We run robotics classes for schools and clubs and want a small wooden walking insect robot, six-legged and driven by hobby servos. Pupils should see how it walks, program it themselves and repair it.

1. We need 30 a year. It must be cheap.
2. It walks forward by itself on level ground and covers 1 m in two minutes. It need not steer.
3. It walks on anything from smooth laminate to rubber matting (friction 1), with each servo inside its steady rating, a third of stall.
4. Lifted feet clear the ground by at least 5 mm, for tape and table joints.
5. It carries 150 g of the pupils' own parts on its back, above everything else that stands there.
6. Ready to walk, without those parts, it weighs at most 300 g.
7. It fits a storage box 200 mm wide, 260 mm long and 110 mm high, whatever position its legs stopped in.
8. Use the servo we stock: case 40 x 20 mm, lug holes on 48 x 10 mm, 25-tooth spline, 0.54 N m and 1 A at stall on 6 V, about 39 g, three-way plug at 2.54 mm pitch.
9. It takes our 14-pin single-row controller module, which needs 9 V and stands 15 mm above its board in a low socket. The programming adapter plugs onto three pins at 0.1 inch pitch.
10. One charge gives half an hour of walking without the added parts.
11. Switching off, charging and programming need no tools and no dismantling. Plugs and sockets see hand forces up to 20 N.
12. A servo or a leg can be changed with hand tools.
13. It is used indoors and dry.

**Design reasoning**

**How few servos can walk**

An insect walks on alternating tripods: one middle foot and the two corner feet opposite. Only two motions are needed. The corner legs swing fore and aft, and the middle legs rock so that one side of the body lifts. Two servos can do that. A third, for swinging each side separately, would allow steering, which nobody asked for. It would add 39 g and bring the stall current to 3 A, where a small pack gives 2 A. Twelve servos would weigh 470 g alone.

I plan on 260 g, or 410 g with the load, which is 4.0 N. The middle foot carries about half, 2.0 N.

**Swinging four legs from one shaft**

The front servo hangs shaft down in the deck and turns a crossbar. The bar's ends move two side links, and each link drives a front and a rear leg by bolts 15 mm out from the hips. The bar's pivots are 40 mm from the shaft, so the hips turn about 2.7 times as far as the servo: 10.5° becomes 28°. With the foot 56.5 mm from the hip, the stroke is 2 x 56.5 x sin 28° = 53 mm.

Link and bar follow different arcs and disagree by 1.1 mm at full stroke. Plain holes would bind, so the bar has slots that reach 6 mm inward. If the servo ran on, the legs would turn 59° and outgrow the box, so two 8 mm beech dowels hang from the deck behind the bar. They catch it at 14.8°, where the hips have turned 40° and the pivots ride 2.3 mm inward. Catching the bar and not the arms spares the legs the stall, which presses on a dowel with 540/25 = 22 N, 28 mm below the deck. That shears its glue joint with 22 x 28/(π x 4² x 4) = 3.1 N/mm², and softwood plies can give at about 2, so a beech collar under the deck must deepen the joint; the model has none yet. A horn fitted half a tooth off, by 7.2°, would run onto a dowel within its stroke, so the program must first trim the servo's centre.

Torque is the tight spot. At friction 1 the corner feet resist with 2.0 N x 56.5 = 113 N mm, and the servo feels 113 x 2.7 = 305 N mm. Its steady rating is 180. A shorter stroke would ease this but slow the walk, so I keep the stroke and report the shortfall. Before release the linkage must be geared down until the hips turn only 1.4 times as far as the servo, which then swings 28/1.4 = 20° each way and feels 113 x 1.4 = 158 N mm. The corner arms and their knees must also be made stronger, since a stalled servo will twist them 2.7/1.4 = 1.9 times as hard. Straight links can't give that ratio: their bolts would sit 62.5 mm from the hips, beyond the knees. How the links reach in to a shorter bar past its horn, how thick arms and knees become and where the dowels then stand must still be worked out. The model doesn't have this yet.

**Rocking the middle legs**

The simplest lift is one rocker fixed to a horizontal servo shaft. The foot is 80 mm out and 40 mm down, so with the floor dragging on it the shaft would feel 2.0 x (80 + 40) = 240 N mm, over the rating. Instead each middle leg has its own hip, 20 mm off centre, and the rear servo drives it through a 10 mm lever and a 23.7 mm crank. The hip sees 2.0 x (60 + 40) = 200 N mm and the servo 200 x 10/23.7 = 84. A rod between the cranks turns both legs the same way, so one foot drops about 10.5 mm as the other rises.

The lever turns about a vertical axis and the crank about a horizontal one. A plain bent wire would bind, so the rods have M2 ball links.

**Hips in wood**

A corner hip is an upright 1/8 inch bolt with silicone hose pushed on above the deck. The rear foot carries most at the start of a stroke, about 1.42 N with the load. The leg pries about the deck's edge, 5 mm outside the bolt, so the weight pulls the bolt with 1.42 x 51.5/5 = 15 N. Outward drag at friction 1 can add 1.42 x 49.5/5 = 14 N. I estimate the hose's grip at 35 N, a thin reserve on matting, to be tested. An acetal bush in the arm has a 10 mm flange that reaches that edge, and no wood of the arm rubs.

The bolts stand 30 mm above the deck, the servos 14 and their leads about 23. A 2 mm plywood plate for the pupils' parts, as large as the deck, is threaded over the bolts. More hose holds it 24.5 mm above the deck, and 5 mm sleeves keep it down. With 150 g in its middle it bends 1.5 x 165³/(48 x 8000 x 40) = 0.44 mm, which leaves about 1 mm over the leads.

A middle hip is an M3 bolt between two beech posts. Two brass bushes meet inside the leg and take the bolt's clamping, so the posts aren't bent and the leg stays free on a 19 mm bearing.

**Wood, and how it is cut**

At 30 a year nothing pays for tooling. Legs, links and bars are 3 mm strip, 12 or 10 mm wide, sawn to length, then drilled, grooved or slotted as each needs. Pine serves for most; the posts and the lift lever are beech, which dents less under a tight bolt. The deck is 4 mm plywood, 177 x 60 mm. Every housing is in its underside, so it is routed in one set-up, with round reliefs in the corners so that square-sawn blocks seat. The cranks are 9 mm plywood, since their L shape would leave short grain in solid wood. Corner knees are butt joints with a tongued gusset.

Each servo is screwed under two pine blocks. The nylon shoulder washers are 2.3 mm long in a 2.5 mm lug, so the screws clamp the lug hard. The deck's window is 2.5 mm longer at the lead's end and the block is notched, so that the lead passes as the servo goes up.

**Power and electronics**

Five AA cells would weigh about 130 g and break the mass limit. Five 2/3 AAA NiMH cells in a 38 g pack give 6 V and 400 mAh. The pack hangs under the deck's middle on two ties that lie between its cells, so it can't slide sideways. A 9 V block for the controller weighs about 45 g and would break the limit too, so a small step-up module feeds it from the same pack. A 2 A resettable fuse protects the rail. Module and fuse belong to the circuit, which is still to be laid out.

The board hangs 16 mm under the tail, which takes the 15 mm module. It reaches 21.5 mm behind the deck, so the switch, the plugs and the programming pins are in reach. Its two servo sockets are 59.5 mm apart, so tied leads can't be swapped. The servo leads run over the deck, are tied together at the rear servo's front corner, and drop over the tail. The pack's lead runs under the board.

**Assembly and service**

Blocks and dowels are glued in first, then the servos are screwed in from below. Each middle leg is threaded on its bolt with bushes and posts, and the posts are then glued into the deck, so the bushes set their spacing. Tie, lever and lift rod follow, then corner legs, links, crossbar, pack and board, and the plate once the leads are tied. For a corner leg or a servo the plate comes off first, by the four sleeves on top of it. A front corner leg then comes off by pulling its hose sleeves; a rear one needs the board off first, because its hip bolt drops out downward. A middle leg comes off by its bolt and ball links, once the pack's ties are cut. The lift servo needs the board off first, because the board covers its rear screws.

**Check against the brief**

- Volume and cost: strip wood, two servos and no tooling suit a cheap product; not costed. Parts and hours must be priced, and the buyer asked what counts as cheap.
- Speed: I estimate 35 mm a cycle. At 2.8 s a cycle that is 80 s for the metre. To be tested, on smooth laminate too, where grip and drag fall together.
- Servo rating at friction 1: lift met, 84 against 180 N mm. Swing missed: 305 against 180 with the load, and missed without it, 1.28 x 56.5 x 2.7 = 195. It still walks, since stall is 540, but it will run hot on matting. At friction 0.5 it needs 153.
- Foot clearance: the body rolls 4°, which lifts the far corner feet by about 11.5 mm. Play and leaning hips may leave 8. Met on paper, to be tested.
- Load of 150 g: the plate carries it above servos and leads, with the swing limit above. Only the four sleeves at its corners stand higher, by 5 mm, and they leave 159 x 60 mm between them. That still misses "above everything else": pads over 5 mm thick must raise the parts, or the buyer must agree to the sleeves. To be tested.
- Mass: servos 78, pack 38, wood about 70, fasteners, bushes and hose about 50, board, plugs and leads about 20, so about 260 g against 300, met by estimate. The controller, its circuit and the stronger arms must stay within the other 40.
- Box: 176 mm wide over the middle feet's travel, 230 long with the corner legs swung, 85 high or about 92 with the body rolled. Met within the programmed travel. If the swing servo has run on, the legs would span 2 x (82.5 + 58 sin 59° + 6 cos 59°), about 270, without the dowels. With them the length is 2 x (82.5 + 58 sin 40° + 6 cos 40°) = 249, and play may add 5. That guess leaves 6 mm, so the length is to be measured; if it is over, the dowels must move nearer the bar. If the lift servo has run on, a middle beam meets the deck's edge at about 25° and the body rolls 9°: 178 wide and 111 sin 9° + 85 cos 9° = 101 high, met.
- Stocked servo and adapter: met, with a 21 mm window for the 20 mm case, screws at 48 x 10, 25-tooth horns and pins at 2.54. Controller: missed so far. It has 16 mm of height for its 15, but the model has no socket for it yet; where the 14 pins go, clear of the leads and the rear arms, must be worked out with the circuit.
- Running time: 400 mAh at an estimated 0.5 A is 48 minutes, and I count on 40. To be tested.
- Switch, charging and programming: all reached behind the deck without tools, met. A 20 N push at the sockets bends the board to 20 x 39/(45 x 1.6²/6) = 41 N/mm² at its rear screws, where FR4 bears some 350. At the battery socket it pulls the nearer block's joint to 17 x 44/(7 x 20²/6) = 1.6 N/mm², a modest margin for pine. The lift servo's plug goes in sideways and loads the joints about as much, so the 20 N is to be tested.
- Repair: met, with new cable ties. Pupils can see how it walks, since the linkage hangs open under the deck.
- Indoors and dry: met; the wood is bare and the servos are unsealed.

Weak spots remain. A corner foot held while the servo stalls twists its arm with 171 N mm, or 3.6 x 171/(8.8 x 3²) = 7.8 N/mm² beside the drive bolt's hole, which leaves pine little margin. A held middle foot puts at least 54 N on the lift rod, and a held left one 54 x 23.7/16 = 80 N on the tie. All this needs testing. No leg joint has a sensor or a stop of its own, so the pupils' code must keep the servos within their travel. The corner hips lean by about 2° under load, which is the price of a bolt and a piece of hose.

design.py (build123d, millimetres) builds the pieces and their assembly, and ends with product, the parts list, where each made piece names the folder of its shop programs. Its other words: bodies: what moves as one, the first standing still; joins: how the copies of a body hold; joints: a tree, each at 0 in the pose drawn; flexible: thin and springy; stops: copies that meet at the end of a range; loops: pins that close a linkage; cables: drawn only; order: each copy with the way it comes from, and how far; show: about six seconds of the product at work; along: threaded on before the wire is fixed; in_place: wound, tied or threaded where it sits; carries: the load of its use; yearly: how many are made in a year; spec: the ratings, loads, sizes and flows of such a product; drives: what moves each axis; tools: tool points with their payload; balances: it walks, flies, swims or balances. Part 1 of 2:

FILE: design.py
"""Wooden six-legged insect robot. The front servo swings the four corner legs, the rear one rocks the two middle legs."""

import math

from build123d import *


# Stock and holes
STRIP_T = 3
LEG_W = 12
BAR_W = 10
BOLT_D = 3
PIVOT_HOLE = 3.2
TAPPER_D = 2.2
TAPPER_PILOT = 1.5
TAPPER_HOLE = 2.4
PLAY = 0.1  # end play between a pivot and what keeps it on
GROOVE_W, GROOVE_DEEP = STRIP_T + PLAY, 1  # glue grooves and housings
FLANGE_T, LEAD_IN = 0.5, 0.2  # of all bushes, whose flanges are the pivots' washers

# Standard fasteners: head diameter and height; across flats and height
INCH = 25.4
HIP_BOLT_D, HIP_BOLT_L = INCH / 8, 1.5 * INCH  # 1/8 inch BSW; it fills its hole in the deck and stands still there, and the leg turns on it
PAN_HEAD = {2: (4, 1.6), 2.2: (4.2, 1.8), 3: (5.6, 2.4), HIP_BOLT_D: (5.6, 2.2)}
NUT = {2: (4, 1.6), 3: (5.5, 2.4)}
BUTTON_D, BUTTON_H, BUTTON_RIM, BUTTON_KEY = 5.7, 1.65, 0.25, 2  # ISO 7380 M3, low enough to clear the battery pack
LOCK_NUT_H = {2: 2.2, 3: 4}
DRIVE_BOLT_L = 30
MIDDLE_BOLT_L = 35
PIVOT_BOLT_L = 10
HORN_BOLT_L = 10
BALL_BOLT_L = 16
TAPPER_L = 9.5

# Silicone hose: outside, bore
BOLT_HOSE = (6, 2.4)  # 3/32 inch bore; a hip sleeve grips with 35 N, and a rear foot pulls on it with 9 as the robot walks, or 15 with the payload
HIP_SLEEVE_L = 9
LINK_SLEEVE_L = 5

# Corner legs
HIP_X, HIP_Y = 25, 82.5
DRIVE_R = 15  # hip to drive bolt
KNEE_R = 55  # hip to the upright's inner face
LEG_H = 49
GUSSET = 11
TONGUE_L, TONGUE_RAMP = 9, 2  # the gusset's tongues
HIP_SEAT, HIP_PRESS = 5, 0.08  # for the acetal bush in the arm
HIP_BUSH_BORE = 3.3  # as reamed; the press closes it to 3.23 along the grain, which leaves 0.05 on a full-size bolt
HIP_FLANGE = 10  # out to the deck's edge, where it takes the leg's tilt
LINK_X = HIP_X + DRIVE_R
KNEE_X = HIP_X + KNEE_R
ARM_Z = LEG_H - STRIP_T

# Deck
DECK_L, DECK_W, DECK_T = 177, 60, 4
DECK_Z = LEG_H + FLANGE_T
DECK_TOP = DECK_Z + DECK_T
WINDOW_GAP, WINDOW_R = 0.5, 2
LEAD_GAP = 2.5  # in front of each servo, whose lead comes up through it
HOUSING_DEEP = 2  # for the hip posts
RELIEF_D = 2  # in the housings' corners

# Plate for the pupils' parts, on the hip bolts and above the leads
PLATE_T, PLATE_HOLE, PLATE_SPACER_L = 2, 3.5, 15.5
PLATE_Z = DECK_TOP + HIP_SLEEVE_L + PLATE_SPACER_L

# Standard servo, 40 x 20, lug holes on 48 x 10, 25-tooth spline. Heights run from the lugs' seat toward the output.
SWING_Y, LIFT_Y = -57, 31  # the two output shafts
SERVO_L, SERVO_W = 40, 20
SERVO_NOSE = 11  # shaft to the nearer end
SERVO_MID = SERVO_L / 2 - SERVO_NOSE
SERVO_BASE, SERVO_TOP = 25, 10
SERVO_R, BASE_BEVEL, TOP_BEVEL = 1.5, 1, 1.4
SERVO_SEAMS, SEAM = (-21, -2), 0.25
LUG_L, LUG_W, LUG_T = 55, 18.5, 2.5
LUG_PITCH, LUG_ACROSS, LUG_HOLE, LUG_SLOT = 48, 10, 4.4, 2.5
LUG_RIB, LUG_RIB_H = 1.5, 2.5
COLLAR_D, COLLAR_H = 13, 3
GEAR_COVER_L, GEAR_COVER_W, GEAR_COVER_H = 26, 12, 1.5
LABEL_L, LABEL_W, LABEL_DEEP = 24, 16, 0.2
LABEL_RIB_X, LABEL_RIB_W = -10, 0.6  # a fine rib across the panel, from the middle of the base
CASE_SCREW_PITCH, CASE_SCREW_ACROSS = 34, 15
CASE_SCREW_D, CASE_SCREW_L = 2, 26
CASE_RECESS_D, CASE_RECESS_DEEP = 4.6, 1.2
LEAD_EXIT = 22.5
BOOT_L, BOOT_W, BOOT_H = 1, 5, 2.6  # round the lead where it leaves the case
SPLINE_D, SPLINE_ROOT, SPLINE_TEETH, SPLINE_L = 5.9, 5.4, 25, 3.7
SHAFT_FOOT, SHAFT_END, SHAFT_TAPPED = 7, 17.5, 9.5
EYELET_L, EYELET_FLANGE, EYELET_T = 2.3, 6.5, 0.8  # shorter than the lug is thick, so that the screw clamps the lug hard on its block
BLOCK_L, BLOCK_H = 20, 8
BLOCK_W = 7
LEAD_NOTCH_D = 6  # half round, in the block's face toward the case
LUG_Z = DECK_Z + GROOVE_DEEP - BLOCK_H
LUG_HOLES = [(-SERVO_MID + i * LUG_PITCH / 2, j * LUG_ACROSS / 2) for i in (-1, 1) for j in (-1, 1)]
BLOCK_YS = [y + SERVO_MID + i * LUG_PITCH / 2 for y in (SWING_Y, LIFT_Y) for i in (-1, 1)]
WINDOW_L, WINDOW_W = LEAD_GAP + SERVO_L + WINDOW_GAP, SERVO_W + 2 * WINDOW_GAP
WINDOW_YS = [y - SERVO_NOSE - LEAD_GAP + WINDOW_L / 2 for y in (SWING_Y, LIFT_Y)]

# Horns
HORN_REACH, HORN_T = 19, 2.5
HORN_ROOT_W, HORN_TIP_W = 9.5, 4.4
HORN_HUB_D, HORN_WEB = 9.5, 2.2
HORN_HOLES, HORN_HOLE_D = (10, 13, 16), 1.6
HORN_Z = LUG_Z - SHAFT_END - HORN_WEB  # the face that the wood is screwed to
HORN_ACCESS = 6  # hole over the horn's centre screw

# Swing linkage
LINK_L = 175
CROSSBAR_L = 93
BAR_Z = HORN_Z - STRIP_T
BUSH_D, BUSH_BORE, BUSH_L, BUSH_FLANGE = 4, 3.1, 3.4, 7
BUSH_Z = BAR_Z - (BUSH_L - STRIP_T) / 2
LINK_Z = BUSH_Z + BUSH_L + FLANGE_T
# The pivots ride 1.1 inward at full stroke, and 2.3 where the crossbar meets its stops, so that no pivot wedges in the end of its slot.
SLOT_W, SLOT_IN, SLOT_OUT = 4.3, 6, 0.3
SWING = 10.5  # degrees each way at the servo; the corner hips turn 28, and the feet stroke 53
# Two dowels behind the crossbar stop a servo that runs on, before the legs outgrow the storage box
STOP_SWING = math.radians(14.8)  # at the servo; the corner hips have then turned 40 degrees
STOP_X, STOP_D, STOP_L = 22, 8, 35
STOP_Y = SWING_Y + ((BAR_W + STOP_D) / 2 + STOP_X * math.sin(STOP_SWING)) / math.cos(STOP_SWING)
BAR_STOPS = [(s * STOP_X, STOP_Y) for s in (-1, 1)]

# Lift linkage: one rod with two ball links from the lever to the right crank, and one from there to the left crank
LEVER_L, LEVER_R = 40, 10
BALL_D, BALL_FLAT, BALL_NECK_D, BALL_STAND = 4.8, 1.8, 3.4, 3.5  # short M2 model ball link
BALL_FOOT_D, BALL_FOOT_T, BALL_HOLE = 5, 0.6, 2.1
EYE_D, EYE_T, SHANK_D, SHANK_START, SHANK_END, SHANK_TAPPED = 7.5, 3, 4.4, 3, 10, 5.5
ROD_D, TIE_ROD_L, LIFT_ROD_L = 2, 30, 10
ROD_Y, ROD_Z = LIFT_Y - LEVER_R, BAR_Z - BALL_STAND
LIFT = 27  # degrees each way at the servo; the middle hips turn 11, and a foot drops 10.5

# Middle legs
MIDDLE_H, MIDDLE_KNEE_X = 44.5, 78.5
MIDDLE_X, MIDDLE_Z = 20, 40  # hips
BEAM_HEEL = 9  # inboard of the hip
BEAM_L = BEAM_HEEL + MIDDLE_KNEE_X + GROOVE_DEEP - MIDDLE_X
BEAM_DROP = MIDDLE_Z - MIDDLE_H + LEG_W / 2  # from the hip to the beam's centre line
KNEE_FILLET = 4
CRANK_T, CRANK_W, CRANK_L, CRANK_FILLET = 9, 8, 28, 2  # its thickness; its arm's width, and length from the hip
CRANK_FRONT, CRANK_REAR = STRIP_T / 2 - GROOVE_DEEP, ROD_Y - BALL_STAND
TIE_R, ROD_R = 16, MIDDLE_Z - ROD_Z  # the balls under the hip
TIE_Y, TIE_Z = CRANK_REAR - CRANK_W - BALL_STAND, MIDDLE_Z - TIE_R
MIDDLE_BORE = 4.5  # the leg turns on two brass bushes, which meet in the middle and take the bolt's pull off the posts
MIDDLE_BUSH_L = (STRIP_T / 2 + CRANK_REAR) / 2 + PLAY
POST_L = 15
POST_H, POST_T = 16, 4
POST_Z = DECK_Z + HOUSING_DEEP - POST_H
POST_FACES = (-STRIP_T / 2 - PLAY - FLANGE_T, CRANK_REAR + PLAY + FLANGE_T)
POST_YS = (POST_FACES[0] - POST_T / 2, POST_FACES[1] + POST_T / 2)

PACK_CELLS, PACK_PITCH = 5, 10.5  # 2/3 AAA cells, upright in a row across the robot
PACK_T, PACK_WAIST, PACK_H, PACK_R = 11, 8, 30, 1  # over their shrunk sleeve, which sinks in between the cells
PACK_Y = -13.75  # between the swing servo and the middle hips
PACK_LEAD_Z = DECK_Z - 3
BOARD_W, BOARD_T, BOARD_R = 56, 1.6, 1
BOARD_FRONT, BOARD_REAR = 52, 110
NOTCH_W, NOTCH_L = 27, 10  # round the lift servo and the pack's lead
# A tab holds the lift servo's plug behind the right rear leg, clear of its sweep, and so far from the other plug that the tied leads can't be swapped.
TAB_END, TAB_W = 60, 10
TAB_Y = BOARD_REAR - TAB_W / 2
BOARD_BLOCK_X, BOARD_BLOCK_Y, BOARD_BLOCK_H = 17.5, 61, 17  # inboard of all that the rear arms sweep
BOARD_TOP = DECK_Z + GROOVE_DEEP - BOARD_BLOCK_H
BOARD_HOLES = [(i * BOARD_BLOCK_X, BOARD_BLOCK_Y + j * LUG_ACROSS / 2) for i in (-1, 1) for j in (-1, 1)]
BOARD_HOLE = 2.5
SWITCH_X, SWITCH_Y = -22, 100
SWITCH_L, SWITCH_W, SWITCH_H, SWITCH_FRAME = 12.7, 6.9, 8, 0.2  # SPDT slide switch
SWITCH_PITCH, SWITCH_PIN, SWITCH_HOLE = 4.7, (1.2, 0.4, 3.2), 1.6
SLIDER_L, SLIDER_W, SLIDER_H, SLIDER_SLOT_DEEP, SWITCH_TRAVEL = 4, 3, 4, 1, 4
PIN_PITCH, PIN_W, PIN_HOLE, PIN_TAIL = INCH / 10, 0.64, 1, 3  # 0.1 inch headers
HEADER_PIN_L, PIN_BACK = 6, 1.5  # the pins that mate; from an angled header's holes to its body
SHROUD_WALL, SHROUD_H = 0.7, 8.5
SWING_HEADER_X, LIFT_HEADER_X = -2.5, 57  # both on the tab's centre line
PROGRAM_X, PROGRAM_Y = 8, 102.5  # three male pins for the controller's serial adapter, which point out over the rear edge
PLUG_L, PLUG_W, PLUG_T, PLUG_KEY = 14, 7.9, 2.6, 0.6  # three-way servo plug
SHROUD_W, SHROUD_T = (size + 2 * (PLAY + SHROUD_WALL) for size in (PLUG_W, PLUG_T))
XH_X, XH_Y, XH_PITCH, XH_OFFSET = -12.5, 104.5, 2.5, 0.5  # JST XH, two-way, top entry; the housing's middle lies behind its pins
XH_W, XH_T, XH_H, XH_WALL, XH_DEEP = 7.4, 5.75, 7, 0.8, 5
XH_PLUG_L, XH_KEY, XH_RIM = 7.8, 1, 0.8
PLUG_GRIP = 0.04  # by which a plug is tight on its pins or in its socket
LATCH_WINDOW = (1.4, 3, 0.8)

# Leads
CORE_D, CORE_PITCH, LEAD_BEND_R = 1.2, 1.3, 4.5
BUNDLE_AT, BUNDLE_D = (-8.5, 14, 71.5), 6.5
STRAP_W, STRAP_T, STRAP_HEAD = 2.5, 1, (3.6, 4.7, 5)
LEAD_W = 3 * CORE_PITCH + PLAY  # of a flat lead
LIFT_TIE_X, LIFT_TIE_Y = 21, 103.5  # holds the lift servo's lead down on the board, away from the leg
SUPPLY_TIE_X, SUPPLY_TIE_Y = -9, 66.5  # holds the pack's lead up under the board, away from the lever
STRAP_HOLE, STRAP_SPAN = 3, LEAD_W + STRAP_W
STRAP_HOLES = [place for s in (-1, 1) for place in ((LIFT_TIE_X, LIFT_TIE_Y + s * STRAP_SPAN / 2), (SUPPLY_TIE_X + s * STRAP_SPAN / 2, SUPPLY_TIE_Y))]
PACK_TIE_HOLES = [(i * PACK_PITCH / 2, PACK_Y + j * (PACK_WAIST + STRAP_T) / 2) for i in (-1, 1) for j in (-1, 1)]  # in the deck

# Holes along the strips: place, diameter
ARM_HOLES = [(0, HIP_SEAT), (DRIVE_R, PIVOT_HOLE)]
LINK_HOLES = [(x, PIVOT_HOLE) for x in (-HIP_Y, SWING_Y, HIP_Y)]
CRANK_HOLES = [(0, MIDDLE_BORE), (TIE_R, BALL_HOLE), (ROD_R, BALL_HOLE)]
HORN_SCREW_HOLES = [(0, HORN_ACCESS), *[(s * HORN_HOLES[-1], TAPPER_HOLE) for s in (-1, 1)]]
LEVER_HOLES = [*HORN_SCREW_HOLES, (LEVER_R, BALL_HOLE)]
BLOCK_HOLES = [(s * LUG_ACROSS / 2, TAPPER_PILOT) for s in (-1, 1)]

# Housings in the deck's underside: size along x and y, depth, places
HOUSINGS = {
    "hip post": (POST_L + PLAY, POST_T + PLAY, HOUSING_DEEP, [(s * MIDDLE_X, y) for s in (-1, 1) for y in POST_YS]),
    "servo block": (BLOCK_L + PLAY, BLOCK_W + PLAY, GROOVE_DEEP, [(0, y) for y in BLOCK_YS]),
    "board block": (BLOCK_W + PLAY, BLOCK_L + PLAY, GROOVE_DEEP, [(s * BOARD_BLOCK_X, BOARD_BLOCK_Y) for s in (-1, 1)])}

ON_BASE = (Align.CENTER, Align.CENTER, Align.MIN)
UNDER_TOP = (Align.CENTER, Align.CENTER, Align.MAX)


def make_deck():
    """Underside on z = 0."""
    with BuildPart() as deck:
        with BuildSketch():
            Rectangle(DECK_W, DECK_L)
            with Locations(*[(0, y) for y in WINDOW_YS]):
                RectangleRounded(WINDOW_W, WINDOW_L, WINDOW_R, mode=Mode.SUBTRACT)
            with GridLocations(2 * HIP_X, 2 * HIP_Y, 2, 2):
                Circle(PIVOT_HOLE / 2, mode=Mode.SUBTRACT)
            with Locations(*BAR_STOPS):
                Circle(STOP_D / 2, mode=Mode.SUBTRACT)
            with Locations(*PACK_TIE_HOLES):
                Circle(PIVOT_HOLE / 2, mode=Mode.SUBTRACT)
        extrude(amount=DECK_T)
        for across, along, deep, places in HOUSINGS.values():
            with BuildSketch():
                with Locations(*places):
                    Rectangle(across, along)
                    with GridLocations(across - RELIEF_D / 2, along - RELIEF_D / 2, 2, 2):
                        Circle(RELIEF_D / 2)
            extrude(amount=deep, mode=Mode.SUBTRACT)
    return deck.part


def make_plate():
    """Carries the pupils' parts; underside on z = 0."""
    with BuildPart() as plate:
        with BuildSketch():
            Rectangle(DECK_W, DECK_L)
            with GridLocations(2 * HIP_X, 2 * HIP_Y, 2, 2):
                Circle(PLATE_HOLE / 2, mode=Mode.SUBTRACT)
        extrude(amount=PLATE_T)
    return plate.part


def strip(start, end, width, holes=(), thickness=STRIP_T):
    """A length of planed strip along x, on z = 0, with holes (x, diameter) on its centre line."""
    with BuildPart() as piece:
        with BuildSketch():
            with Locations(((start + end) / 2, 0)):
                Rectangle(end - start, width)
            for x, d in holes:
                with Locations((x, 0)):
                    Circle(d / 2, mode=Mode.SUBTRACT)
        extrude(amount=thickness)
    return piece.part


def grooved(blank, start, end, face):
    """A strip with a round-ended glue groove along its centre line, in the face at that height."""
    with BuildPart() as piece:
        add(blank)
        with BuildSketch(Plane.XY.offset(face)):
            with Locations(((start + end) / 2, 0)):
                SlotCenterToCenter(end - start, GROOVE_W)
        extrude(amount=GROOVE_DEEP, both=True, mode=Mode.SUBTRACT)
    return piece.part


def make_block():
    """Carries a servo lug; the notch lets the lead past as the servo goes in"""
    with BuildPart() as block:
        add(strip(-BLOCK_L / 2, BLOCK_L / 2, BLOCK_W, BLOCK_HOLES, BLOCK_H))
        with Locations((0, BLOCK_W / 2, 0)):
            Cylinder(LEAD_NOTCH_D / 2, BLOCK_H, align=ON_BASE, mode=Mode.SUBTRACT)
    return block.part


def make_board_block():
    """Carries one side of the board; it hangs with its pilots downward"""
    with BuildPart() as block:
        Box(BLOCK_L, BLOCK_W, BOARD_BLOCK_H, align=UNDER_TOP)
        for x, d in BLOCK_HOLES:
            with Locations((x, 0, 0)):
                Hole(d / 2, TAPPER_L)
    return block.part


def make_hip_post():
    """Origin on the bolt; the grain runs along x, so that long grain is glued into the deck"""
    with BuildPart() as post:
        with BuildSketch():
            with Locations((0, POST_Z - MIDDLE_Z)):
                Rectangle(POST_L, POST_H, align=(Align.CENTER, Align.MIN))
            Circle(PIVOT_HOLE / 2, mode=Mode.SUBTRACT)
        extrude(amount=POST_T)
    return post.part


def make_corner_arm():
    """Origin on the hip; the groove underneath takes the gusset."""
    blank = strip(-LEG_W / 2, KNEE_R, LEG_W, ARM_HOLES)
    return grooved(blank, KNEE_R - TONGUE_L, KNEE_R + STRIP_T, 0)


def make_corner_upright():
    """Origin at the foot; the groove takes the gusset."""
    return grooved(strip(0, LEG_H, LEG_W), ARM_Z - TONGUE_L, ARM_Z + GROOVE_DEEP, STRIP_T)


def gusset_outline():
    """Corners of the gusset, from the knee's inner corner; the tongues lie beyond the two axes."""
    half = [(TONGUE_L - TONGUE_RAMP, -GROOVE_DEEP), (TONGUE_L, 0), (GUSSET, 0)]
    return [(-GROOVE_DEEP, -GROOVE_DEEP), *half, *[(y, x) for x, y in half[::-1]]]


def make_gusset():
    """The long side lies along x, with the grain."""
    with BuildPart() as gusset:
        with BuildSketch():
            Polygon(*gusset_outline(), align=None, rotation=45)
        extrude(amount=STRIP_T)
    return gusset.part


def make_middle_beam():
    """Origin on the hip; the outer end is housed in the upright, and the trench across the rear face takes the crank."""
    with BuildPart() as beam:
        with BuildSketch():
            with Locations((-BEAM_HEEL, -BEAM_DROP)):
                Rectangle(BEAM_L, LEG_W, align=(Align.MIN, Align.CENTER))
            Circle(MIDDLE_BORE / 2, mode=Mode.SUBTRACT)
        extrude(amount=STRIP_T / 2, both=True)
        with BuildSketch(Plane.XY.offset(-STRIP_T / 2)):
            with Locations((0, -BEAM_DROP)):
                Rectangle(CRANK_T + PLAY, LEG_W)
        extrude(amount=GROOVE_DEEP, mode=Mode.SUBTRACT)
    return beam.part


def make_left_middle_beam():
    with BuildPart() as beam:
        add(make_middle_beam())
        mirror(about=Plane.XY, mode=Mode.REPLACE)
    return beam.part


def make_middle_upright():
    """Origin at the foot; the groove takes the beam."""
    return grooved(strip(0, MIDDLE_H, LEG_W), MIDDLE_H - LEG_W, MIDDLE_H + STRIP_T, STRIP_T)


def make_knee_fillet():
    with BuildPart() as fillet_strip:
        with BuildSketch():
            Polygon((0, 0), (KNEE_FILLET, 0), (0, KNEE_FILLET), align=None)
        extrude(amount=LEG_W)
    return fillet_strip.part


def crank_outline():
    """Corners of the crank, clockwise: the hub lies along x behind the beam, and the arm hangs from its far end."""
    top, front = MIDDLE_H - MIDDLE_Z, CRANK_REAR - CRANK_W
    return [(CRANK_FRONT, top), (CRANK_REAR, top), (CRANK_REAR, -CRANK_L), (front, -CRANK_L), (front, top - LEG_W), (CRANK_FRONT, top - LEG_W)]


def make_crank():
    """Turns about x; its hub is the leg's bearing and brings the arm back to the lever's rod"""
    with BuildPart() as crank:
        with BuildSketch() as outline:
            Polygon(*crank_outline()[::-1], align=None)
            fillet(outline.vertices().sort_by_distance((*crank_outline()[-2], 0))[0], CRANK_FILLET)
        extrude(amount=CRANK_T / 2, both=True)
        with BuildSketch(Plane.YZ):
            for r, d in CRANK_HOLES:
                with Locations((-r, 0)):
                    Circle(d / 2)
        extrude(amount=CRANK_REAR, mode=Mode.SUBTRACT)
    return crank.part


def make_side_link():
    return strip(-LINK_L / 2, LINK_L / 2, BAR_W, LINK_HOLES)


def make_crossbar():
    with BuildPart() as bar:
        add(strip(-CROSSBAR_L / 2, CROSSBAR_L / 2, BAR_W, HORN_SCREW_HOLES))
        with BuildSketch():
            with PolarLocations(LINK_X + (SLOT_OUT - SLOT_IN) / 2, 2):
                SlotCenterToCenter(SLOT_IN + SLOT_OUT, SLOT_W)
        extrude(amount=STRIP_T, mode=Mode.SUBTRACT)
    return bar.part


def make_lift_lever():
    """Origin on the servo's shaft"""
    return strip(-LEVER_L / 2, LEVER_L / 2, BAR_W, LEVER_HOLES)


def make_bar_stop():
    """A dowel, glued through the deck"""
    with BuildPart() as dowel:
        Cylinder(STOP_D / 2, STOP_L, align=ON_BASE)
    return dowel.part


def tube(outside, bore, length):
    with BuildPart() as piece:
        with BuildSketch():
            Circle(outside / 2)
            Circle(bore / 2, mode=Mode.SUBTRACT)
        extrude(amount=length)
    return piece.part


def make_hip_sleeve():
    return tube(*BOLT_HOSE, HIP_SLEEVE_L)


def make_link_sleeve():
    return tube(*BOLT_HOSE, LINK_SLEEVE_L)


def make_plate_spacer():
    return tube(*BOLT_HOSE, PLATE_SPACER_L)


def flanged_bush(bore, outside, length, flange):
    """The flange's outer face on z = 0, the body upward."""
    with BuildPart() as bush:
        add(tube(flange, bore, FLANGE_T))
        add(tube(outside, bore, FLANGE_T + length))
        chamfer(bush.edges().group_by(Axis.Z)[-1].sort_by(SortBy.RADIUS)[-1], LEAD_IN)
    return bush.part


HIP_BUSH = (HIP_BUSH_BORE, HIP_SEAT + HIP_PRESS, STRIP_T + PLAY, HIP_FLANGE)
MIDDLE_BUSH = (BUSH_BORE, MIDDLE_BORE - PLAY, MIDDLE_BUSH_L, BUSH_FLANGE)
PIVOT_BUSH = (BUSH_BORE, BUSH_D, BUSH_L, BUSH_FLANGE)


def make_hip_bush():
    """Its flange runs under the deck and its end on the bolt's head, so that no wood of the arm rubs"""
    return flanged_bush(*HIP_BUSH)


def make_middle_bush():
    return flanged_bush(*MIDDLE_BUSH)


def make_pivot_bush():
    return flanged_bush(*PIVOT_BUSH)


def make_board():
    """Its parts stand on top"""
    with BuildPart() as board:
        with BuildSketch() as outline:
            with Locations((0, BOARD_FRONT)):
                Rectangle(BOARD_W, BOARD_REAR - BOARD_FRONT, align=(Align.CENTER, Align.MIN))
                Rectangle(NOTCH_W, NOTCH_L, align=(Align.CENTER, Align.MIN), mode=Mode.SUBTRACT)
            with Locations((0, TAB_Y)):
                Rectangle(TAB_END, TAB_W, align=(Align.MIN, Align.CENTER))
            fillet(outline.vertices(), BOARD_R)
            for places, d in ((BOARD_HOLES, BOARD_HOLE), (STRAP_HOLES, STRAP_HOLE)):
                with Locations(*places):
                    Circle(d / 2, mode=Mode.SUBTRACT)
            with Locations((SWING_HEADER_X, TAB_Y), (PROGRAM_X, PROGRAM_Y), Location((LIFT_HEADER_X, TAB_Y), 90)):
                with GridLocations(PIN_PITCH, 0, 3, 1):
                    Circle(PIN_HOLE / 2, mode=Mode.SUBTRACT)
            with Locations((XH_X, XH_Y)):
                with GridLocations(XH_PITCH, 0, 2, 1):
                    Circle(PIN_HOLE / 2, mode=Mode.SUBTRACT)
            with Locations((SWITCH_X, SWITCH_Y)):
                with GridLocations(0, SWITCH_PITCH, 1, 3):
                    Circle(SWITCH_HOLE / 2, mode=Mode.SUBTRACT)
        extrude(amount=BOARD_T)
    return board.part


# Bought parts


def pan_screw(d, length, pointed=False):
    """Cross-recessed pan head on z = 0, shank toward -z."""
    head_d, head_h = PAN_HEAD[d]
    r, rim = d / 2, head_d / 2
    tip_r, tip_l = (0.1 * d, 0.8 * d) if pointed else (0.38 * d, 0.12 * d)
    with BuildPart() as screw:
        with BuildSketch(Plane.XZ):
            with BuildLine():
                Polyline((0.55 * rim, head_h), (0, head_h), (0, -length), (tip_r, -length), (r, tip_l - length), (r, 0), (rim, 0), (rim, 0.4 * head_h))
                RadiusArc((rim, 0.4 * head_h), (0.55 * rim, head_h), -0.7 * head_h)
            make_face()
        revolve(axis=Axis.Z)
        with BuildSketch(Plane.XY.offset(head_h)):
            Rectangle(0.5 * head_d, 0.12 * head_d)
            Rectangle(0.12 * head_d, 0.5 * head_d)
        extrude(amount=-0.6 * head_h, mode=Mode.SUBTRACT)
    return screw.part


def make_nut(d):
    flats, height = NUT[d]
    corner = flats / math.sqrt(3)
    bevel = (corner - flats / 2) * 0.8
    with BuildPart() as nut:
        with BuildSketch():
            RegularPolygon(corner, 6)
        extrude(amount=height)
        with BuildSketch(Plane.XZ):
            Polygon((d / 2, 0), (flats / 2 - 0.05, 0), (corner + 0.05, bevel), (corner + 0.05, height - bevel), (flats / 2 - 0.05, height), (d / 2, height), align=None)
        revolve(axis=Axis.Z, mode=Mode.INTERSECT)
    return nut.part


def make_lock_nut(d):
    flats, height = NUT[d]
    with BuildPart() as nut:
        add(make_nut(d))
        with Locations((0, 0, height)):
            Cone(0.47 * flats, 0.4 * flats, LOCK_NUT_H[d] - height, align=ON_BASE)
        Cylinder(d / 2, LOCK_NUT_H[d], align=ON_BASE, mode=Mode.SUBTRACT)
    return nut.part


def make_middle_bolt():
    """Button head on z = 0, shank toward -z"""
    r, rim = BOLT_D / 2, BUTTON_D / 2
    with BuildPart() as screw:
        with BuildSketch(Plane.XZ):
            with BuildLine():
                Polyline((0.45 * rim, BUTTON_H), (0, BUTTON_H), (0, -MIDDLE_BOLT_L), (r - LEAD_IN, -MIDDLE_BOLT_L), (r, LEAD_IN - MIDDLE_BOLT_L), (r, 0), (rim, 0), (rim, BUTTON_RIM))
                RadiusArc((rim, BUTTON_RIM), (0.45 * rim, BUTTON_H), -rim)
            make_face()
        revolve(axis=Axis.Z)
        with BuildSketch(Plane.XY.offset(BUTTON_H)):
            RegularPolygon(BUTTON_KEY / 2, 6, major_radius=False)
        extrude(amount=-0.6 * BUTTON_H, mode=Mode.SUBTRACT)
    return screw.part


def make_servo_case():
    """Lugs' seat on z = 0, output up along z, lead at +x."""
    with BuildPart() as case:
        with BuildSketch(Plane.XY.offset(-SERVO_BASE)):
            with Locations((-SERVO_MID, 0)):
                RectangleRounded(SERVO_L, SERVO_W, SERVO_R)
        extrude(amount=SERVO_BASE + SERVO_TOP)
        chamfer(case.edges().group_by(Axis.Z)[0], BASE_BEVEL)
        chamfer(case.edges().group_by(Axis.Z)[-1], TOP_BEVEL)
        for z in SERVO_SEAMS:  # between base, middle and gear cover
            with BuildSketch(Plane.XY.offset(z)):
                with Locations((-SERVO_MID, 0)):
                    Rectangle(LUG_L, LUG_L)
                    RectangleRounded(SERVO_L - 2 * SEAM, SERVO_W - 2 * SEAM, SERVO_R - SEAM, mode=Mode.SUBTRACT)
            extrude(amount=SEAM, mode=Mode.SUBTRACT)
        with BuildSketch():  # lugs, with open holes
            with Locations((-SERVO_MID, 0)):
                RectangleRounded(LUG_L, LUG_W, SERVO_R)
                with GridLocations(LUG_L, LUG_ACROSS, 2, 2):
                    Rectangle(LUG_L - LUG_PITCH, LUG_SLOT, mode=Mode.SUBTRACT)
            with Locations(*LUG_HOLES):
                Circle(LUG_HOLE / 2, mode=Mode.SUBTRACT)
        extrude(amount=LUG_T)
        with BuildSketch(Plane.XZ):  # a rib on each lug
            with Locations((-SERVO_MID, LUG_T)):
                Polygon((-LUG_L / 2, 0), (LUG_L / 2, 0), (SERVO_L / 2, LUG_RIB_H), (-SERVO_L / 2, LUG_RIB_H), align=None)
        extrude(amount=LUG_RIB / 2, both=True)
        with BuildSketch(Plane.XY.offset(SERVO_TOP)):
            with Locations((-GEAR_COVER_L / 2, 0)):
                RectangleRounded(GEAR_COVER_L, GEAR_COVER_W, SERVO_R)
        extrude(amount=GEAR_COVER_H)
        with Locations((0, 0, SERVO_TOP)):
            Cylinder(COLLAR_D / 2, COLLAR_H, align=ON_BASE)
        with Locations((0, 0, SHAFT_FOOT)):
            Cylinder(SPLINE_D / 2 + PLAY / 2, SHAFT_END, align=ON_BASE, mode=Mode.SUBTRACT)
        with Locations((-SERVO_MID, 0, -SERVO_BASE)):  # label panel and case screws in the base
            Box(LABEL_L, LABEL_W, LABEL_DEEP, align=ON_BASE, mode=Mode.SUBTRACT)
            with Locations((LABEL_RIB_X, 0, 0)):
                Box(LABEL_RIB_W, LABEL_W, LABEL_DEEP, align=ON_BASE)
            with GridLocations(CASE_SCREW_PITCH, CASE_SCREW_ACROSS, 2, 2):
                Cylinder(CASE_RECESS_D / 2, CASE_RECESS_DEEP, align=ON_BASE, mode=Mode.SUBTRACT)
                Cylinder(CASE_SCREW_D / 2, CASE_RECESS_DEEP + CASE_SCREW_L, align=ON_BASE, mode=Mode.SUBTRACT)
        with Locations((SERVO_NOSE, 0, -LEAD_EXIT)):
            Box(2 * BOOT_L, BOOT_W, BOOT_H)
            Box(2 * BOOT_L, LEAD_W, CORE_PITCH + PLAY, mode=Mode.SUBTRACT)
    return case.part


def spline(clearance):
    """Section of the 25-tooth output spline."""
    with BuildSketch() as section:
        Polygon(*[Vector((SPLINE_ROOT if k % 2 else SPLINE_D) / 2 + clearance, 0).rotate(Axis.Z, 180 * k / SPLINE_TEETH) for k in range(2 * SPLINE_TEETH)], align=None)
    return section.sketch


def make_servo_output():
    with BuildPart() as output:
        with Locations((0, 0, SHAFT_FOOT)):
            Cylinder(SPLINE_D / 2, SHAFT_END - SPLINE_L - PLAY - SHAFT_FOOT, align=ON_BASE)
        extrude(Plane.XY.offset(SHAFT_END) * spline(0), amount=-SPLINE_L - PLAY)
        with Locations((0, 0, SHAFT_END)):
            Hole(BOLT_D / 2, SHAFT_TAPPED)
    return output.part


def make_servo_eyelet():
    """Fills a lug's hole; its flange's seat on z = 0."""
    with BuildPart() as eyelet:
        add(tube(EYELET_FLANGE, TAPPER_HOLE, EYELET_T))
        with Locations((0, 0, -EYELET_L)):
            add(tube(LUG_HOLE, TAPPER_HOLE, EYELET_L))
    return eyelet.part


def horn(arms):
    """Outer face on z = 0, splined socket upward, first arm along +x."""
    tip = HORN_REACH - HORN_TIP_W / 2
    with BuildPart() as piece:
        with BuildSketch():
            with PolarLocations(0, arms):
                Polygon((0, -HORN_ROOT_W / 2), (tip, -HORN_TIP_W / 2), (tip, HORN_TIP_W / 2), (0, HORN_ROOT_W / 2), align=None)
            with PolarLocations(tip, arms):
                Circle(HORN_TIP_W / 2)
            for r in HORN_HOLES:
                with PolarLocations(r, arms):
                    Circle(HORN_HOLE_D / 2, mode=Mode.SUBTRACT)
        extrude(amount=HORN_T)
        Cylinder(HORN_HUB_D / 2, HORN_WEB + SPLINE_L, align=ON_BASE)
        extrude(Plane.XY.offset(HORN_WEB) * spline(0.01), amount=SPLINE_L, mode=Mode.SUBTRACT)
        Cylinder(PIVOT_HOLE / 2, HORN_WEB, align=ON_BASE, mode=Mode.SUBTRACT)
    return piece.part


def make_cross_horn():
    return horn(4)


def make_straight_horn():
    """Under the rear servo; its inner hole is opened for the ball's bolt"""
    with BuildPart() as piece:
        add(horn(2))
        with Locations((LEVER_R, 0, HORN_T)):
            Hole(BALL_HOLE / 2)
    return piece.part


def make_link_ball():
    """Bore along z, its neck and foot toward -z."""
    with BuildPart() as ball:
        Sphere(BALL_D / 2)
        split(bisect_by=Plane.XY.offset(BALL_FLAT), keep=Keep.BOTTOM)
        with Locations((0, 0, -BALL_STAND)):
            Cylinder(BALL_NECK_D / 2, BALL_STAND, align=ON_BASE)
            Cylinder(BALL_FOOT_D / 2, BALL_FOOT_T, align=ON_BASE)
        Cylinder(BALL_HOLE / 2, 2 * BALL_STAND, mode=Mode.SUBTRACT)
    return ball.part


def make_link_socket():
    """Eye round the origin, tapped shank along +x."""
    with BuildPart() as socket:
        Cylinder(EYE_D / 2, EYE_T)
        with BuildSketch(Plane.YZ.offset(SHANK_END)):
            Circle(SHANK_D / 2)
        extrude(amount=SHANK_START - SHANK_END)
        with BuildSketch(Plane.YZ.offset(SHANK_END)):
            Circle(ROD_D / 2)
        extrude(amount=-SHANK_TAPPED, mode=Mode.SUBTRACT)
        Sphere(BALL_D / 2 + 0.03, mode=Mode.SUBTRACT)
    return socket.part


def make_rod(length):
    with BuildPart() as rod:
        Cylinder(ROD_D / 2, length, align=UNDER_TOP)
        chamfer(rod.edges().filter_by(GeomType.CIRCLE), 0.2)
    return rod.part


def shroud():
    """Body and mating pins of a servo socket: its back on z = 0, the row along x; two filled corners key the plug."""
    with BuildPart() as body:
        Box(SHROUD_W, SHROUD_T, SHROUD_H, align=ON_BASE)
        with BuildSketch(Plane.XY.offset(PIN_PITCH)) as mouth:
            Rectangle(PLUG_W + 2 * PLAY, PLUG_T + 2 * PLAY)
            chamfer(mouth.vertices().group_by(Axis.Y)[0], PLUG_KEY)
        extrude(amount=SHROUD_H, mode=Mode.SUBTRACT)
        with GridLocations(PIN_PITCH, 0, 3, 1):
            Box(PIN_W, PIN_W, PIN_PITCH + HEADER_PIN_L, align=ON_BASE)
    return body.part


def make_servo_header():
    """Board face on z = 0, mouth upward."""
    with BuildPart() as header:
        add(shroud())
        with GridLocations(PIN_PITCH, 0, 3, 1):
            Box(PIN_W, PIN_W, PIN_TAIL, align=UNDER_TOP)
    return header.part


def lying(thickness):
    """Where an angled header's body lies on the board, its mouth toward +y."""
    return Location((0, PIN_BACK, thickness / 2), (-90, 0, 0))


def angled_header(body, thickness):
    """Board face on z = 0; three pins rise from the board along x and bend into the body's back."""
    with BuildPart() as header:
        with Locations(lying(thickness)):
            add(body)
        with Locations((0, -PIN_W / 2, (thickness + PIN_W) / 2)):
            with GridLocations(PIN_PITCH, 0, 3, 1):
                Box(PIN_W, PIN_W, PIN_TAIL + (thickness + PIN_W) / 2, align=(Align.CENTER, Align.MIN, Align.MAX))
                Box(PIN_W, PIN_BACK + PIN_W, PIN_W, align=(Align.CENTER, Align.MIN, Align.MAX))
    return header.part


def make_angled_servo_header():
    return angled_header(shroud(), SHROUD_T)


def make_programming_header():
    with BuildPart() as bar:
        Box(3 * PIN_PITCH, PIN_PITCH, PIN_PITCH, align=ON_BASE)
        with GridLocations(PIN_PITCH, 0, 3, 1):
            Box(PIN_W, PIN_W, PIN_PITCH + HEADER_PIN_L, align=ON_BASE)
    return angled_header(bar.part, PIN_PITCH)


def make_plug():
    """Mouth on y = 0, wires at +y; two bevelled edges key it."""
    with BuildPart() as plug:
        Box(PLUG_W, PLUG_L, PLUG_T, align=(Align.CENTER, Align.MIN, Align.CENTER))
        chamfer(plug.edges().filter_by(Axis.Y).group_by(Axis.Z)[0], PLUG_KEY)
        with GridLocations(PIN_PITCH, 0, 3, 1):
            Box(PIN_W - PLUG_GRIP, HEADER_PIN_L + 1, PIN_W - PLUG_GRIP, align=(Align.CENTER, Align.MIN, Align.CENTER), mode=Mode.SUBTRACT)
        with Locations((0, PLUG_L / 2, PLUG_T / 2)):  # windows of the contacts' latches
            with GridLocations(PIN_PITCH, 0, 3, 1):
                Box(*LATCH_WINDOW, mode=Mode.SUBTRACT)
    return plug.part


def make_battery_socket():
    """Board face on z = 0, mouth upward, keyways toward -y."""
    with BuildPart() as socket:
        with Locations((0, XH_OFFSET, XH_H)):
            Box(XH_W, XH_T, XH_H, align=UNDER_TOP)
            Box(XH_W - 2 * XH_WALL, XH_T - 2 * XH_WALL, XH_DEEP, align=UNDER_TOP, mode=Mode.SUBTRACT)
            with GridLocations(XH_W / 2, 0, 2, 1):
                Box(XH_KEY + PLAY, XH_T / 2, XH_DEEP, align=(Align.CENTER, Align.MAX, Align.MAX), mode=Mode.SUBTRACT)
        with GridLocations(XH_PITCH, 0, 2, 1):
            Box(PIN_W, PIN_W, PIN_TAIL, align=UNDER_TOP)
    return socket.part


def make_battery_plug():
    """Nose on z = 0, wires upward; it is pulled by its rim."""
    with BuildPart() as plug:
        Box(XH_W - 2 * XH_WALL + PLUG_GRIP, XH_T - 2 * XH_WALL + PLUG_GRIP, XH_PLUG_L, align=ON_BASE)
        with GridLocations(XH_W / 2, 0, 2, 1):
            Box(XH_KEY, XH_T / 2, XH_PLUG_L, align=(Align.CENTER, Align.MAX, Align.MIN))
        with Locations((0, 0, XH_PLUG_L)):
            Box(XH_W, XH_T, XH_RIM, align=UNDER_TOP)
    return plug.part


def make_switch_body():
    """Board face on z = 0; the slider runs along x."""
    with BuildPart() as body:
        Box(SWITCH_L - 2 * SWITCH_FRAME, SWITCH_W - 2 * SWITCH_FRAME, SWITCH_H, align=ON_BASE)
        with Locations((0, 0, SWITCH_H)):
            Box(SWITCH_L, SWITCH_W, 0.9 * SWITCH_H, align=UNDER_TOP)  # steel frame
            Box(SLIDER_L + SWITCH_TRAVEL + 2 * PLAY, SLIDER_W + 2 * PLAY, SLIDER_SLOT_DEEP, align=UNDER_TOP, mode=Mode.SUBTRACT)
        with GridLocations(SWITCH_PITCH, 0, 3, 1):
            Box(*SWITCH_PIN, align=UNDER_TOP)
    return body.part


def make_switch_slider():
    """In the body's frame, switched off."""
    with BuildPart() as slider:
        with Locations((-SWITCH_TRAVEL / 2, 0, SWITCH_H + SLIDER_H)):
            Box(SLIDER_L, SLIDER_W, SLIDER_H + SLIDER_SLOT_DEEP - PLAY / 2, align=UNDER_TOP)
    return slider.part


def make_battery_pack():
    """Top on z = 0, the row of cells along x"""
    with BuildPart() as pack:
        with GridLocations(PACK_PITCH, 0, PACK_CELLS, 1):
            Cylinder(PACK_T / 2, PACK_H, align=UNDER_TOP)
        Box((PACK_CELLS - 1) * PACK_PITCH, PACK_WAIST, PACK_H, align=UNDER_TOP)
        fillet(pack.edges().filter_by(Plane.XY), PACK_R)
    return pack.part


def closed_tie(bundle, reach):
    """Drawn tight round a bundle of that section along y, its head at x = reach and its tail cut off."""
    with BuildPart() as tie:
        with BuildSketch(Plane.XZ):
            add(offset(bundle, STRAP_T, mode=Mode.PRIVATE))
            add(bundle, mode=Mode.SUBTRACT)
        extrude(amount=STRAP_W / 2, both=True)
        with Locations((reach + STRAP_T / 2, 0, 0)):
            Box(*STRAP_HEAD, align=(Align.MIN, Align.CENTER, Align.CENTER))
        with Locations((reach + STRAP_T, 0, 0)):  # the slot for the tail and its pawl
            Box(STRAP_HEAD[0], STRAP_W + PLAY, 2 * STRAP_T, align=(Align.MIN, Align.CENTER, Align.CENTER), mode=Mode.SUBTRACT)
    return tie.part


def make_cable_tie():
    with BuildSketch() as bundle:
        Circle(BUNDLE_D / 2)
    return closed_tie(bundle.sketch, BUNDLE_D / 2)


def make_relief_tie():
    """Through two holes in the board, and round a lead"""
    with BuildSketch() as bundle:
        RectangleRounded(BOARD_T + CORE_PITCH, LEAD_W, CORE_D / 2)
    return closed_tie(bundle.sketch, (BOARD_T + CORE_PITCH) / 2)


def make_pack_tie():
    """Through two holes in the deck, and round the pack between two of its cells, so that it can't slide out sideways"""
    with BuildSketch() as bundle:
        RectangleRounded(PACK_WAIST, PACK_H + DECK_T, PACK_R)
    return closed_tie(bundle.sketch, PACK_WAIST / 2)


# Places

X, Y, Z = Vector(1, 0, 0), Vector(0, 1, 0), Vector(0, 0, 1)
SIDES = (-1, 1)  # left, right
CORNERS = [(s, t) for t in (-1, 1) for s in SIDES]  # front left, front right, rear left, rear right


def at(x, y, z, up=Z, along=X):
    """A place whose own z points up and whose own x points along."""
    return Location(Plane((x, y, z), x_dir=along, z_dir=up))


SERVO_PLACES = [at(0, y, LUG_Z, -Z, -Y) for y in (SWING_Y, LIFT_Y)]
LUG_PLACES = [servo * Pos(x, y, LUG_T) for servo in SERVO_PLACES for x, y in LUG_HOLES]
CASE_SCREW_PLACES = [at(-SERVO_MID + i * CASE_SCREW_PITCH / 2, j * CASE_SCREW_ACROSS / 2, CASE_RECESS_DEEP - SERVO_BASE, -Z) for i, j in CORNERS]
# The balls: left and right on the tie, then the lift rod's on the lever and on the right crank. Each has its socket's shank along its own x.
BALL_PLACES = [*[at(s * MIDDLE_X, TIE_Y, TIE_Z, -Y, -s * X) for s in SIDES], at(0, ROD_Y, ROD_Z, -Z), at(MIDDLE_X, ROD_Y, ROD_Z, Y, -X)]
BALL_GRIPS = [CRANK_W, CRANK_W, STRIP_T + HORN_T, CRANK_W]
SWITCH_PLACE = at(SWITCH_X, SWITCH_Y, BOARD_TOP, Z, -Y)
SWING_HEADER_PLACE, LIFT_HEADER_PLACE = at(SWING_HEADER_X, TAB_Y, BOARD_TOP), at(LIFT_HEADER_X, TAB_Y, BOARD_TOP, Z, Y)
PLUG_PLACES = [place * at(0, 0, PIN_PITCH, Y, -X) for place in (SWING_HEADER_PLACE, LIFT_HEADER_PLACE * lying(SHROUD_T))]
BOARD_MID = BOARD_TOP - BOARD_T / 2
XH_PLUG_Z = BOARD_TOP + XH_H - XH_DEEP

if __name__ == "__main__":
    block, board_block, post = make_block(), make_board_block(), make_hip_post()
    arm, upright, gusset = make_corner_arm(), make_corner_upright(), make_gusset()
    middle_upright, knee_fillet, crank = make_middle_upright(), make_knee_fillet(), make_crank()
    link, hip_sleeve, link_sleeve = make_side_link(), make_hip_sleeve(), make_link_sleeve()
    bar_stop, plate_spacer = make_bar_stop(), make_plate_spacer()
    hip_bush, middle_bush, pivot_bush = make_hip_bush(), make_middle_bush(), make_pivot_bush()
    case, output, eyelet = make_servo_case(), make_servo_output(), make_servo_eyelet()
    ball, socket, plug = make_link_ball(), make_link_socket(), make_plug()
    pack_tie, relief_tie, middle_bolt = make_pack_tie(), make_relief_tie(), make_middle_bolt()
    nut, lock_nut, small_nut, small_lock_nut = make_nut(BOLT_D), make_lock_nut(BOLT_D), make_nut(ROD_D), make_lock_nut(ROD_D)
    drive_bolt, pivot_bolt, horn_bolt = (pan_screw(BOLT_D, n) for n in (DRIVE_BOLT_L, PIVOT_BOLT_L, HORN_BOLT_L))
    tapper = pan_screw(TAPPER_D, TAPPER_L, pointed=True)
    hip_bolt, ball_bolt, case_screw = pan_screw(HIP_BOLT_D, HIP_BOLT_L), pan_screw(ROD_D, BALL_BOLT_L), pan_screw(CASE_SCREW_D, CASE_SCREW_L)
    assembly = Compound(children=[
        at(0, 0, DECK_Z) * make_deck(),  # Deck-1
        *[at(x, y, DECK_TOP - STOP_L) * bar_stop for x, y in BAR_STOPS],  # Bar stop
        *[at(0, y, LUG_Z, Z, X if k % 2 == 0 else -X) * block for k, y in enumerate(BLOCK_YS)],  # Servo block
        *[at(s * BOARD_BLOCK_X, BOARD_BLOCK_Y, BOARD_TOP, -Z, Y) * board_block for s in SIDES],  # Board block
        *[at(s * MIDDLE_X, y + POST_T / 2, MIDDLE_Z, -Y) * post for s in SIDES for y in POST_YS],  # Hip post
        *[servo * case for servo in SERVO_PLACES],  # Servo case
        *[servo * output for servo in SERVO_PLACES],  # Servo output
        *[servo * place * case_screw for servo in SERVO_PLACES for place in CASE_SCREW_PLACES],  # Servo case screw
        *[place * eyelet for place in LUG_PLACES],  # Servo eyelet
        *[place * Pos(0, 0, EYELET_T) * tapper for place in LUG_PLACES],  # Servo screw
        *[at(s * HIP_X, t * HIP_Y, ARM_Z, Z, s * X) * arm for s, t in CORNERS],  # Corner arm
        *[at(s * (KNEE_X + STRIP_T), t * HIP_Y, 0, -s * X, Z) * upright for s, t in CORNERS],  # Corner upright
        *[at(s * KNEE_X, t * HIP_Y - s * STRIP_T / 2, ARM_Z, s * Y, s * X - Z) * gusset for s, t in CORNERS],  # Gusset
        *[at(s * HIP_X, t * HIP_Y, ARM_Z - PLAY, -Z) * hip_bolt for s, t in CORNERS],  # Hip bolt
        *[at(s * HIP_X, t * HIP_Y, DECK_Z, -Z) * hip_bush for s, t in CORNERS],  # Hip bush
        *[at(s * HIP_X, t * HIP_Y, DECK_TOP) * hip_sleeve for s, t in CORNERS],  # Hip sleeve
        *[at(s * LINK_X, t * HIP_Y, LEG_H) * drive_bolt for s, t in CORNERS],  # Drive bolt
        *[at(s * LINK_X, t * HIP_Y, ARM_Z, -Z) * nut for s, t in CORNERS],  # Drive nut
        *[at(s * LINK_X, t * HIP_Y, z) * link_sleeve for z in (LINK_Z + STRIP_T + PLAY, LINK_Z - PLAY - LINK_SLEEVE_L) for s, t in CORNERS],  # Link sleeve
        *[at(s * LINK_X, 0, LINK_Z, Z, Y) * link for s in SIDES],  # Side link
        *[at(s * LINK_X, SWING_Y, BUSH_Z, -Z) * pivot_bolt for s in SIDES],  # Pivot bolt
        *[at(s * LINK_X, SWING_Y, LINK_Z, -Z) * pivot_bush for s in SIDES],  # Pivot bush
        *[at(s * LINK_X, SWING_Y, LINK_Z + STRIP_T) * nut for s in SIDES],  # Pivot nut
        at(0, SWING_Y, BAR_Z) * make_crossbar(),  # Crossbar-1
        at(0, SWING_Y, HORN_Z, Z, -Y) * make_cross_horn(),  # Cross horn-1
        at(0, LIFT_Y, BAR_Z, Z, -Y) * make_lift_lever(),  # Lift lever-1
        at(0, LIFT_Y, HORN_Z, Z, -Y) * make_straight_horn(),  # Straight horn-1

        *[at(0, y, HORN_Z, -Z) * horn_bolt for y in (SWING_Y, LIFT_Y)],  # Horn bolt
        *[at(s * HORN_HOLES[-1], SWING_Y, BAR_Z, -Z) * tapper for s in SIDES],  # Bar screw
        *[at(0, LIFT_Y + s * HORN_HOLES[-1], BAR_Z, -Z) * tapper for s in SIDES],  # Bar screw
        at(-MIDDLE_X, 0, MIDDLE_Z, Y, -X) * make_left_middle_beam(),  # Left middle beam-1
        at(MIDDLE_X, 0, MIDDLE_Z, -Y) * make_middle_beam(),  # Middle beam-1
        *[at(s * (MIDDLE_KNEE_X + STRIP_T), 0, 0, -s * X, Z) * middle_upright for s in SIDES],  # Middle upright
        *[at(s * MIDDLE_KNEE_X, t * STRIP_T / 2, MIDDLE_H - LEG_W, Z, t * Y if s == t else -s * X) * knee_fillet for s in SIDES for t in SIDES],  # Knee fillet
        *[at(s * MIDDLE_X, 0, MIDDLE_Z, X, Y) * crank for s in SIDES],  # Crank
        *[at(s * MIDDLE_X, POST_FACES[0] - POST_T, MIDDLE_Z, -Y) * middle_bolt for s in SIDES],  # Middle bolt
        *[at(s * MIDDLE_X, y, MIDDLE_Z, way) * middle_bush for s in SIDES for y, way in zip(POST_FACES, (Y, -Y))],  # Middle bush
        *[at(s * MIDDLE_X, POST_FACES[1] + POST_T, MIDDLE_Z, Y) * lock_nut for s in SIDES],  # Middle nut
        *[place * ball for place in BALL_PLACES],  # Link ball
        *[place * socket for place in BALL_PLACES],  # Link socket
        *[place * Pos(0, 0, BALL_FLAT) * ball_bolt for place in BALL_PLACES],  # Ball bolt
        *[place * at(0, 0, -BALL_STAND - grip, -Z) * small_lock_nut for place, grip in zip(BALL_PLACES, BALL_GRIPS)],  # Ball nut
        at(TIE_ROD_L / 2, TIE_Y, TIE_Z, X, Y) * make_rod(TIE_ROD_L),  # Tie rod-1
        *[at(s * (MIDDLE_X - SHANK_END), TIE_Y, TIE_Z, -s * X, Z) * small_nut for s in SIDES],  # Tie nut
        at((MIDDLE_X + LIFT_ROD_L) / 2, ROD_Y, ROD_Z, X, Y) * make_rod(LIFT_ROD_L),  # Lift rod-1
        at(0, 0, BOARD_TOP - BOARD_T) * make_board(),  # Board-1
        *[at(x, y, BOARD_TOP - BOARD_T, -Z) * tapper for x, y in BOARD_HOLES],  # Board screw
        SWING_HEADER_PLACE * make_servo_header(),  # Servo header-1
        LIFT_HEADER_PLACE * make_angled_servo_header(),  # Angled servo header-1
        *[place * plug for place in PLUG_PLACES],  # Servo plug
        at(PROGRAM_X, PROGRAM_Y, BOARD_TOP) * make_programming_header(),  # Programming header-1
        at(XH_X, XH_Y, BOARD_TOP) * make_battery_socket(),  # Battery socket-1
        at(XH_X, XH_Y + XH_OFFSET, XH_PLUG_Z) * make_battery_plug(),  # Battery plug-1
        SWITCH_PLACE * make_switch_body(),  # Switch body-1
        SWITCH_PLACE * make_switch_slider(),  # Switch slider-1
        at(0, PACK_Y, DECK_Z) * make_battery_pack(),  # Battery pack-1
        *[at(s * PACK_PITCH / 2, PACK_Y, DECK_TOP - (PACK_H + DECK_T) / 2, Z, Y) * pack_tie for s in SIDES],  # Pack tie
        at(*BUNDLE_AT, Z, Y) * make_cable_tie(),  # Cable tie-1
        at(LIFT_TIE_X, LIFT_TIE_Y, BOARD_MID + CORE_PITCH / 2, Y, Z) * relief_tie,  # Relief tie-1
        at(SUPPLY_TIE_X, SUPPLY_TIE_Y, BOARD_MID - CORE_PITCH / 2, X, -Z) * relief_tie,  # Relief tie-2
        *[at(s * HIP_X, t * HIP_Y, DECK_TOP + HIP_SLEEVE_L) * plate_spacer for s, t in CORNERS],  # Plate spacer
        at(0, 0, PLATE_Z) * make_plate(),  # Plate-1
        *[at(s * HIP_X, t * HIP_Y, PLATE_Z + PLATE_T) * link_sleeve for s, t in CORNERS],  # Link sleeve
    ])


def copies(name, *numbers):
    return [f"{name}-{n}" for n in numbers]


def first(name, count):
    return copies(name, *range(1, count + 1))


def bolted_balls(*numbers):
    return [name for piece in ("Link ball", "Ball bolt", "Ball nut") for name in copies(piece, *numbers)]


def put(names, way, travel):
    return {"put": names, "from": list(way), "travel": travel}


def hinge(name, on, moves, place, axis, **more):
    return {"name": name, "type": "hinge", "on": on, "moves": moves, "at": list(place), "axis": list(axis), **more}


def stop(place, across=X, way=None, pitch=CORE_PITCH):
    """A point of a lead: its middle core's place, the step from there to the white core, and the way that it runs if that is fixed."""
    return Vector(place), Vector(across).normalized() * pitch, way


def core(finish, stops, offset=0):
    """One core through the stops; where no way is fixed, it follows the arc through the neighbouring stops."""
    points = [place + step * offset for place, step, _ in stops]
    through = []
    for k, (point, (_, _, way)) in enumerate(zip(points, stops)):
        if way is None:
            before, after = point - points[k - 1], points[k + 1] - point
            way = before.normalized() * after.length + after.normalized() * before.length
        through.append(["frame", list(point), list(Vector(way).normalized())])
    return {"d": CORE_D, "finish": finish, "through": through}


def flat_lead(stops):
    return [core(finish, stops, k) for k, finish in ((1, "white plastic"), (0, "#e0481e plastic"), (-1, "black plastic"))]


SWING_TAIL, LIFT_TAIL = ((place * Pos(0, PLUG_L, 0)).position for place in PLUG_PLACES)  # where the leads enter their plugs
SUPPLY_TAIL = Vector(XH_X, XH_Y + XH_OFFSET, XH_PLUG_Z + XH_PLUG_L)
ON_BOARD, UNDER_BOARD = BOARD_TOP + CORE_PITCH / 2, BOARD_TOP - BOARD_T - CORE_PITCH / 2
LEAD_Z = LUG_Z + LEAD_EXIT
SWING_BOOT, LIFT_BOOT = (y - SERVO_NOSE - BOOT_L for y in (SWING_Y, LIFT_Y))
SWING_LEAD = [
    stop((0, SWING_BOOT, LEAD_Z), -X, -Y), stop((0, SWING_BOOT - LEAD_BEND_R, LEAD_Z + LEAD_BEND_R), -X, Z), stop((0.5, SWING_BOOT, LEAD_Z + 2 * LEAD_BEND_R), (-1, 0, 0.3), Y),
    stop((1, -55, 73), (0, 0, 1)), stop((0, -30, 73.5), (0.7, 0, 1)), stop((-1, -5, 75), (0.6, 0, 1)), stop((-3, 8, 74), (0.3, 0.2, 1)),
    stop(Vector(BUNDLE_AT) + (0, -0.7, 0.8), Z, (-1, 0.2, 0)), stop((-15.5, 16, 73.5), Z), stop((-19.5, 24, 73.5), Z), stop((-18, 38, 74.5), (-0.9, 0, 1)),
    stop((-17.5, 52, 68), (-1, 0, 0.6)), stop((-13, 66, 61), (-1, 0.3, 0)), stop((-9, 79, 56.5), -X),
    # Over the deck's rear edge and down into the plug
    stop((-5, 90, 55.5), (-1, 0.3, 0)), stop(SWING_TAIL + (0, -LEAD_BEND_R, LEAD_BEND_R + 1), -X, Y, PIN_PITCH), stop(SWING_TAIL, -X, -Z, PIN_PITCH)]
LIFT_LEAD = [
    stop((0, LIFT_BOOT, LEAD_Z), -X, -Y), stop((-2.5, 14.5, 67.5), (-0.7, 0.3, -0.6)), stop(Vector(BUNDLE_AT) + (0, 0.7, -0.6), -Z, (-1, 0.1, 0.3)),
    stop((-15, 18, 71.5), -Z), stop((-17.5, 26, 70), -Z), stop((-14, 44, 66), -Z), stop((-11.5, 61, 64), (-0.2, 0, -1)), stop((-1, 74, 59), (-1, 0.8, -0.5)),
    # Over the deck's rear edge, down under its tie and along the tab into the plug
    stop((6, 90, 55.5), (-1, 0.4, 0)), stop((10, 100.5, 50), (-1, -0.2, -0.4)), stop((13, LIFT_TIE_Y, 40), -Y, (0.2, 0.1, -1)),
    *[stop((LIFT_TIE_X + s * STRAP_W, LIFT_TIE_Y, ON_BOARD), -Y, X) for s in SIDES], stop(LIFT_TAIL, -Y, X, PIN_PITCH)]
# From the pack between the middle hips, through the gap beside the lift servo, under the board, and round its rear edge into the plug
GAP_X = -(SERVO_W / 2 + MIDDLE_X - POST_L / 2) / 2
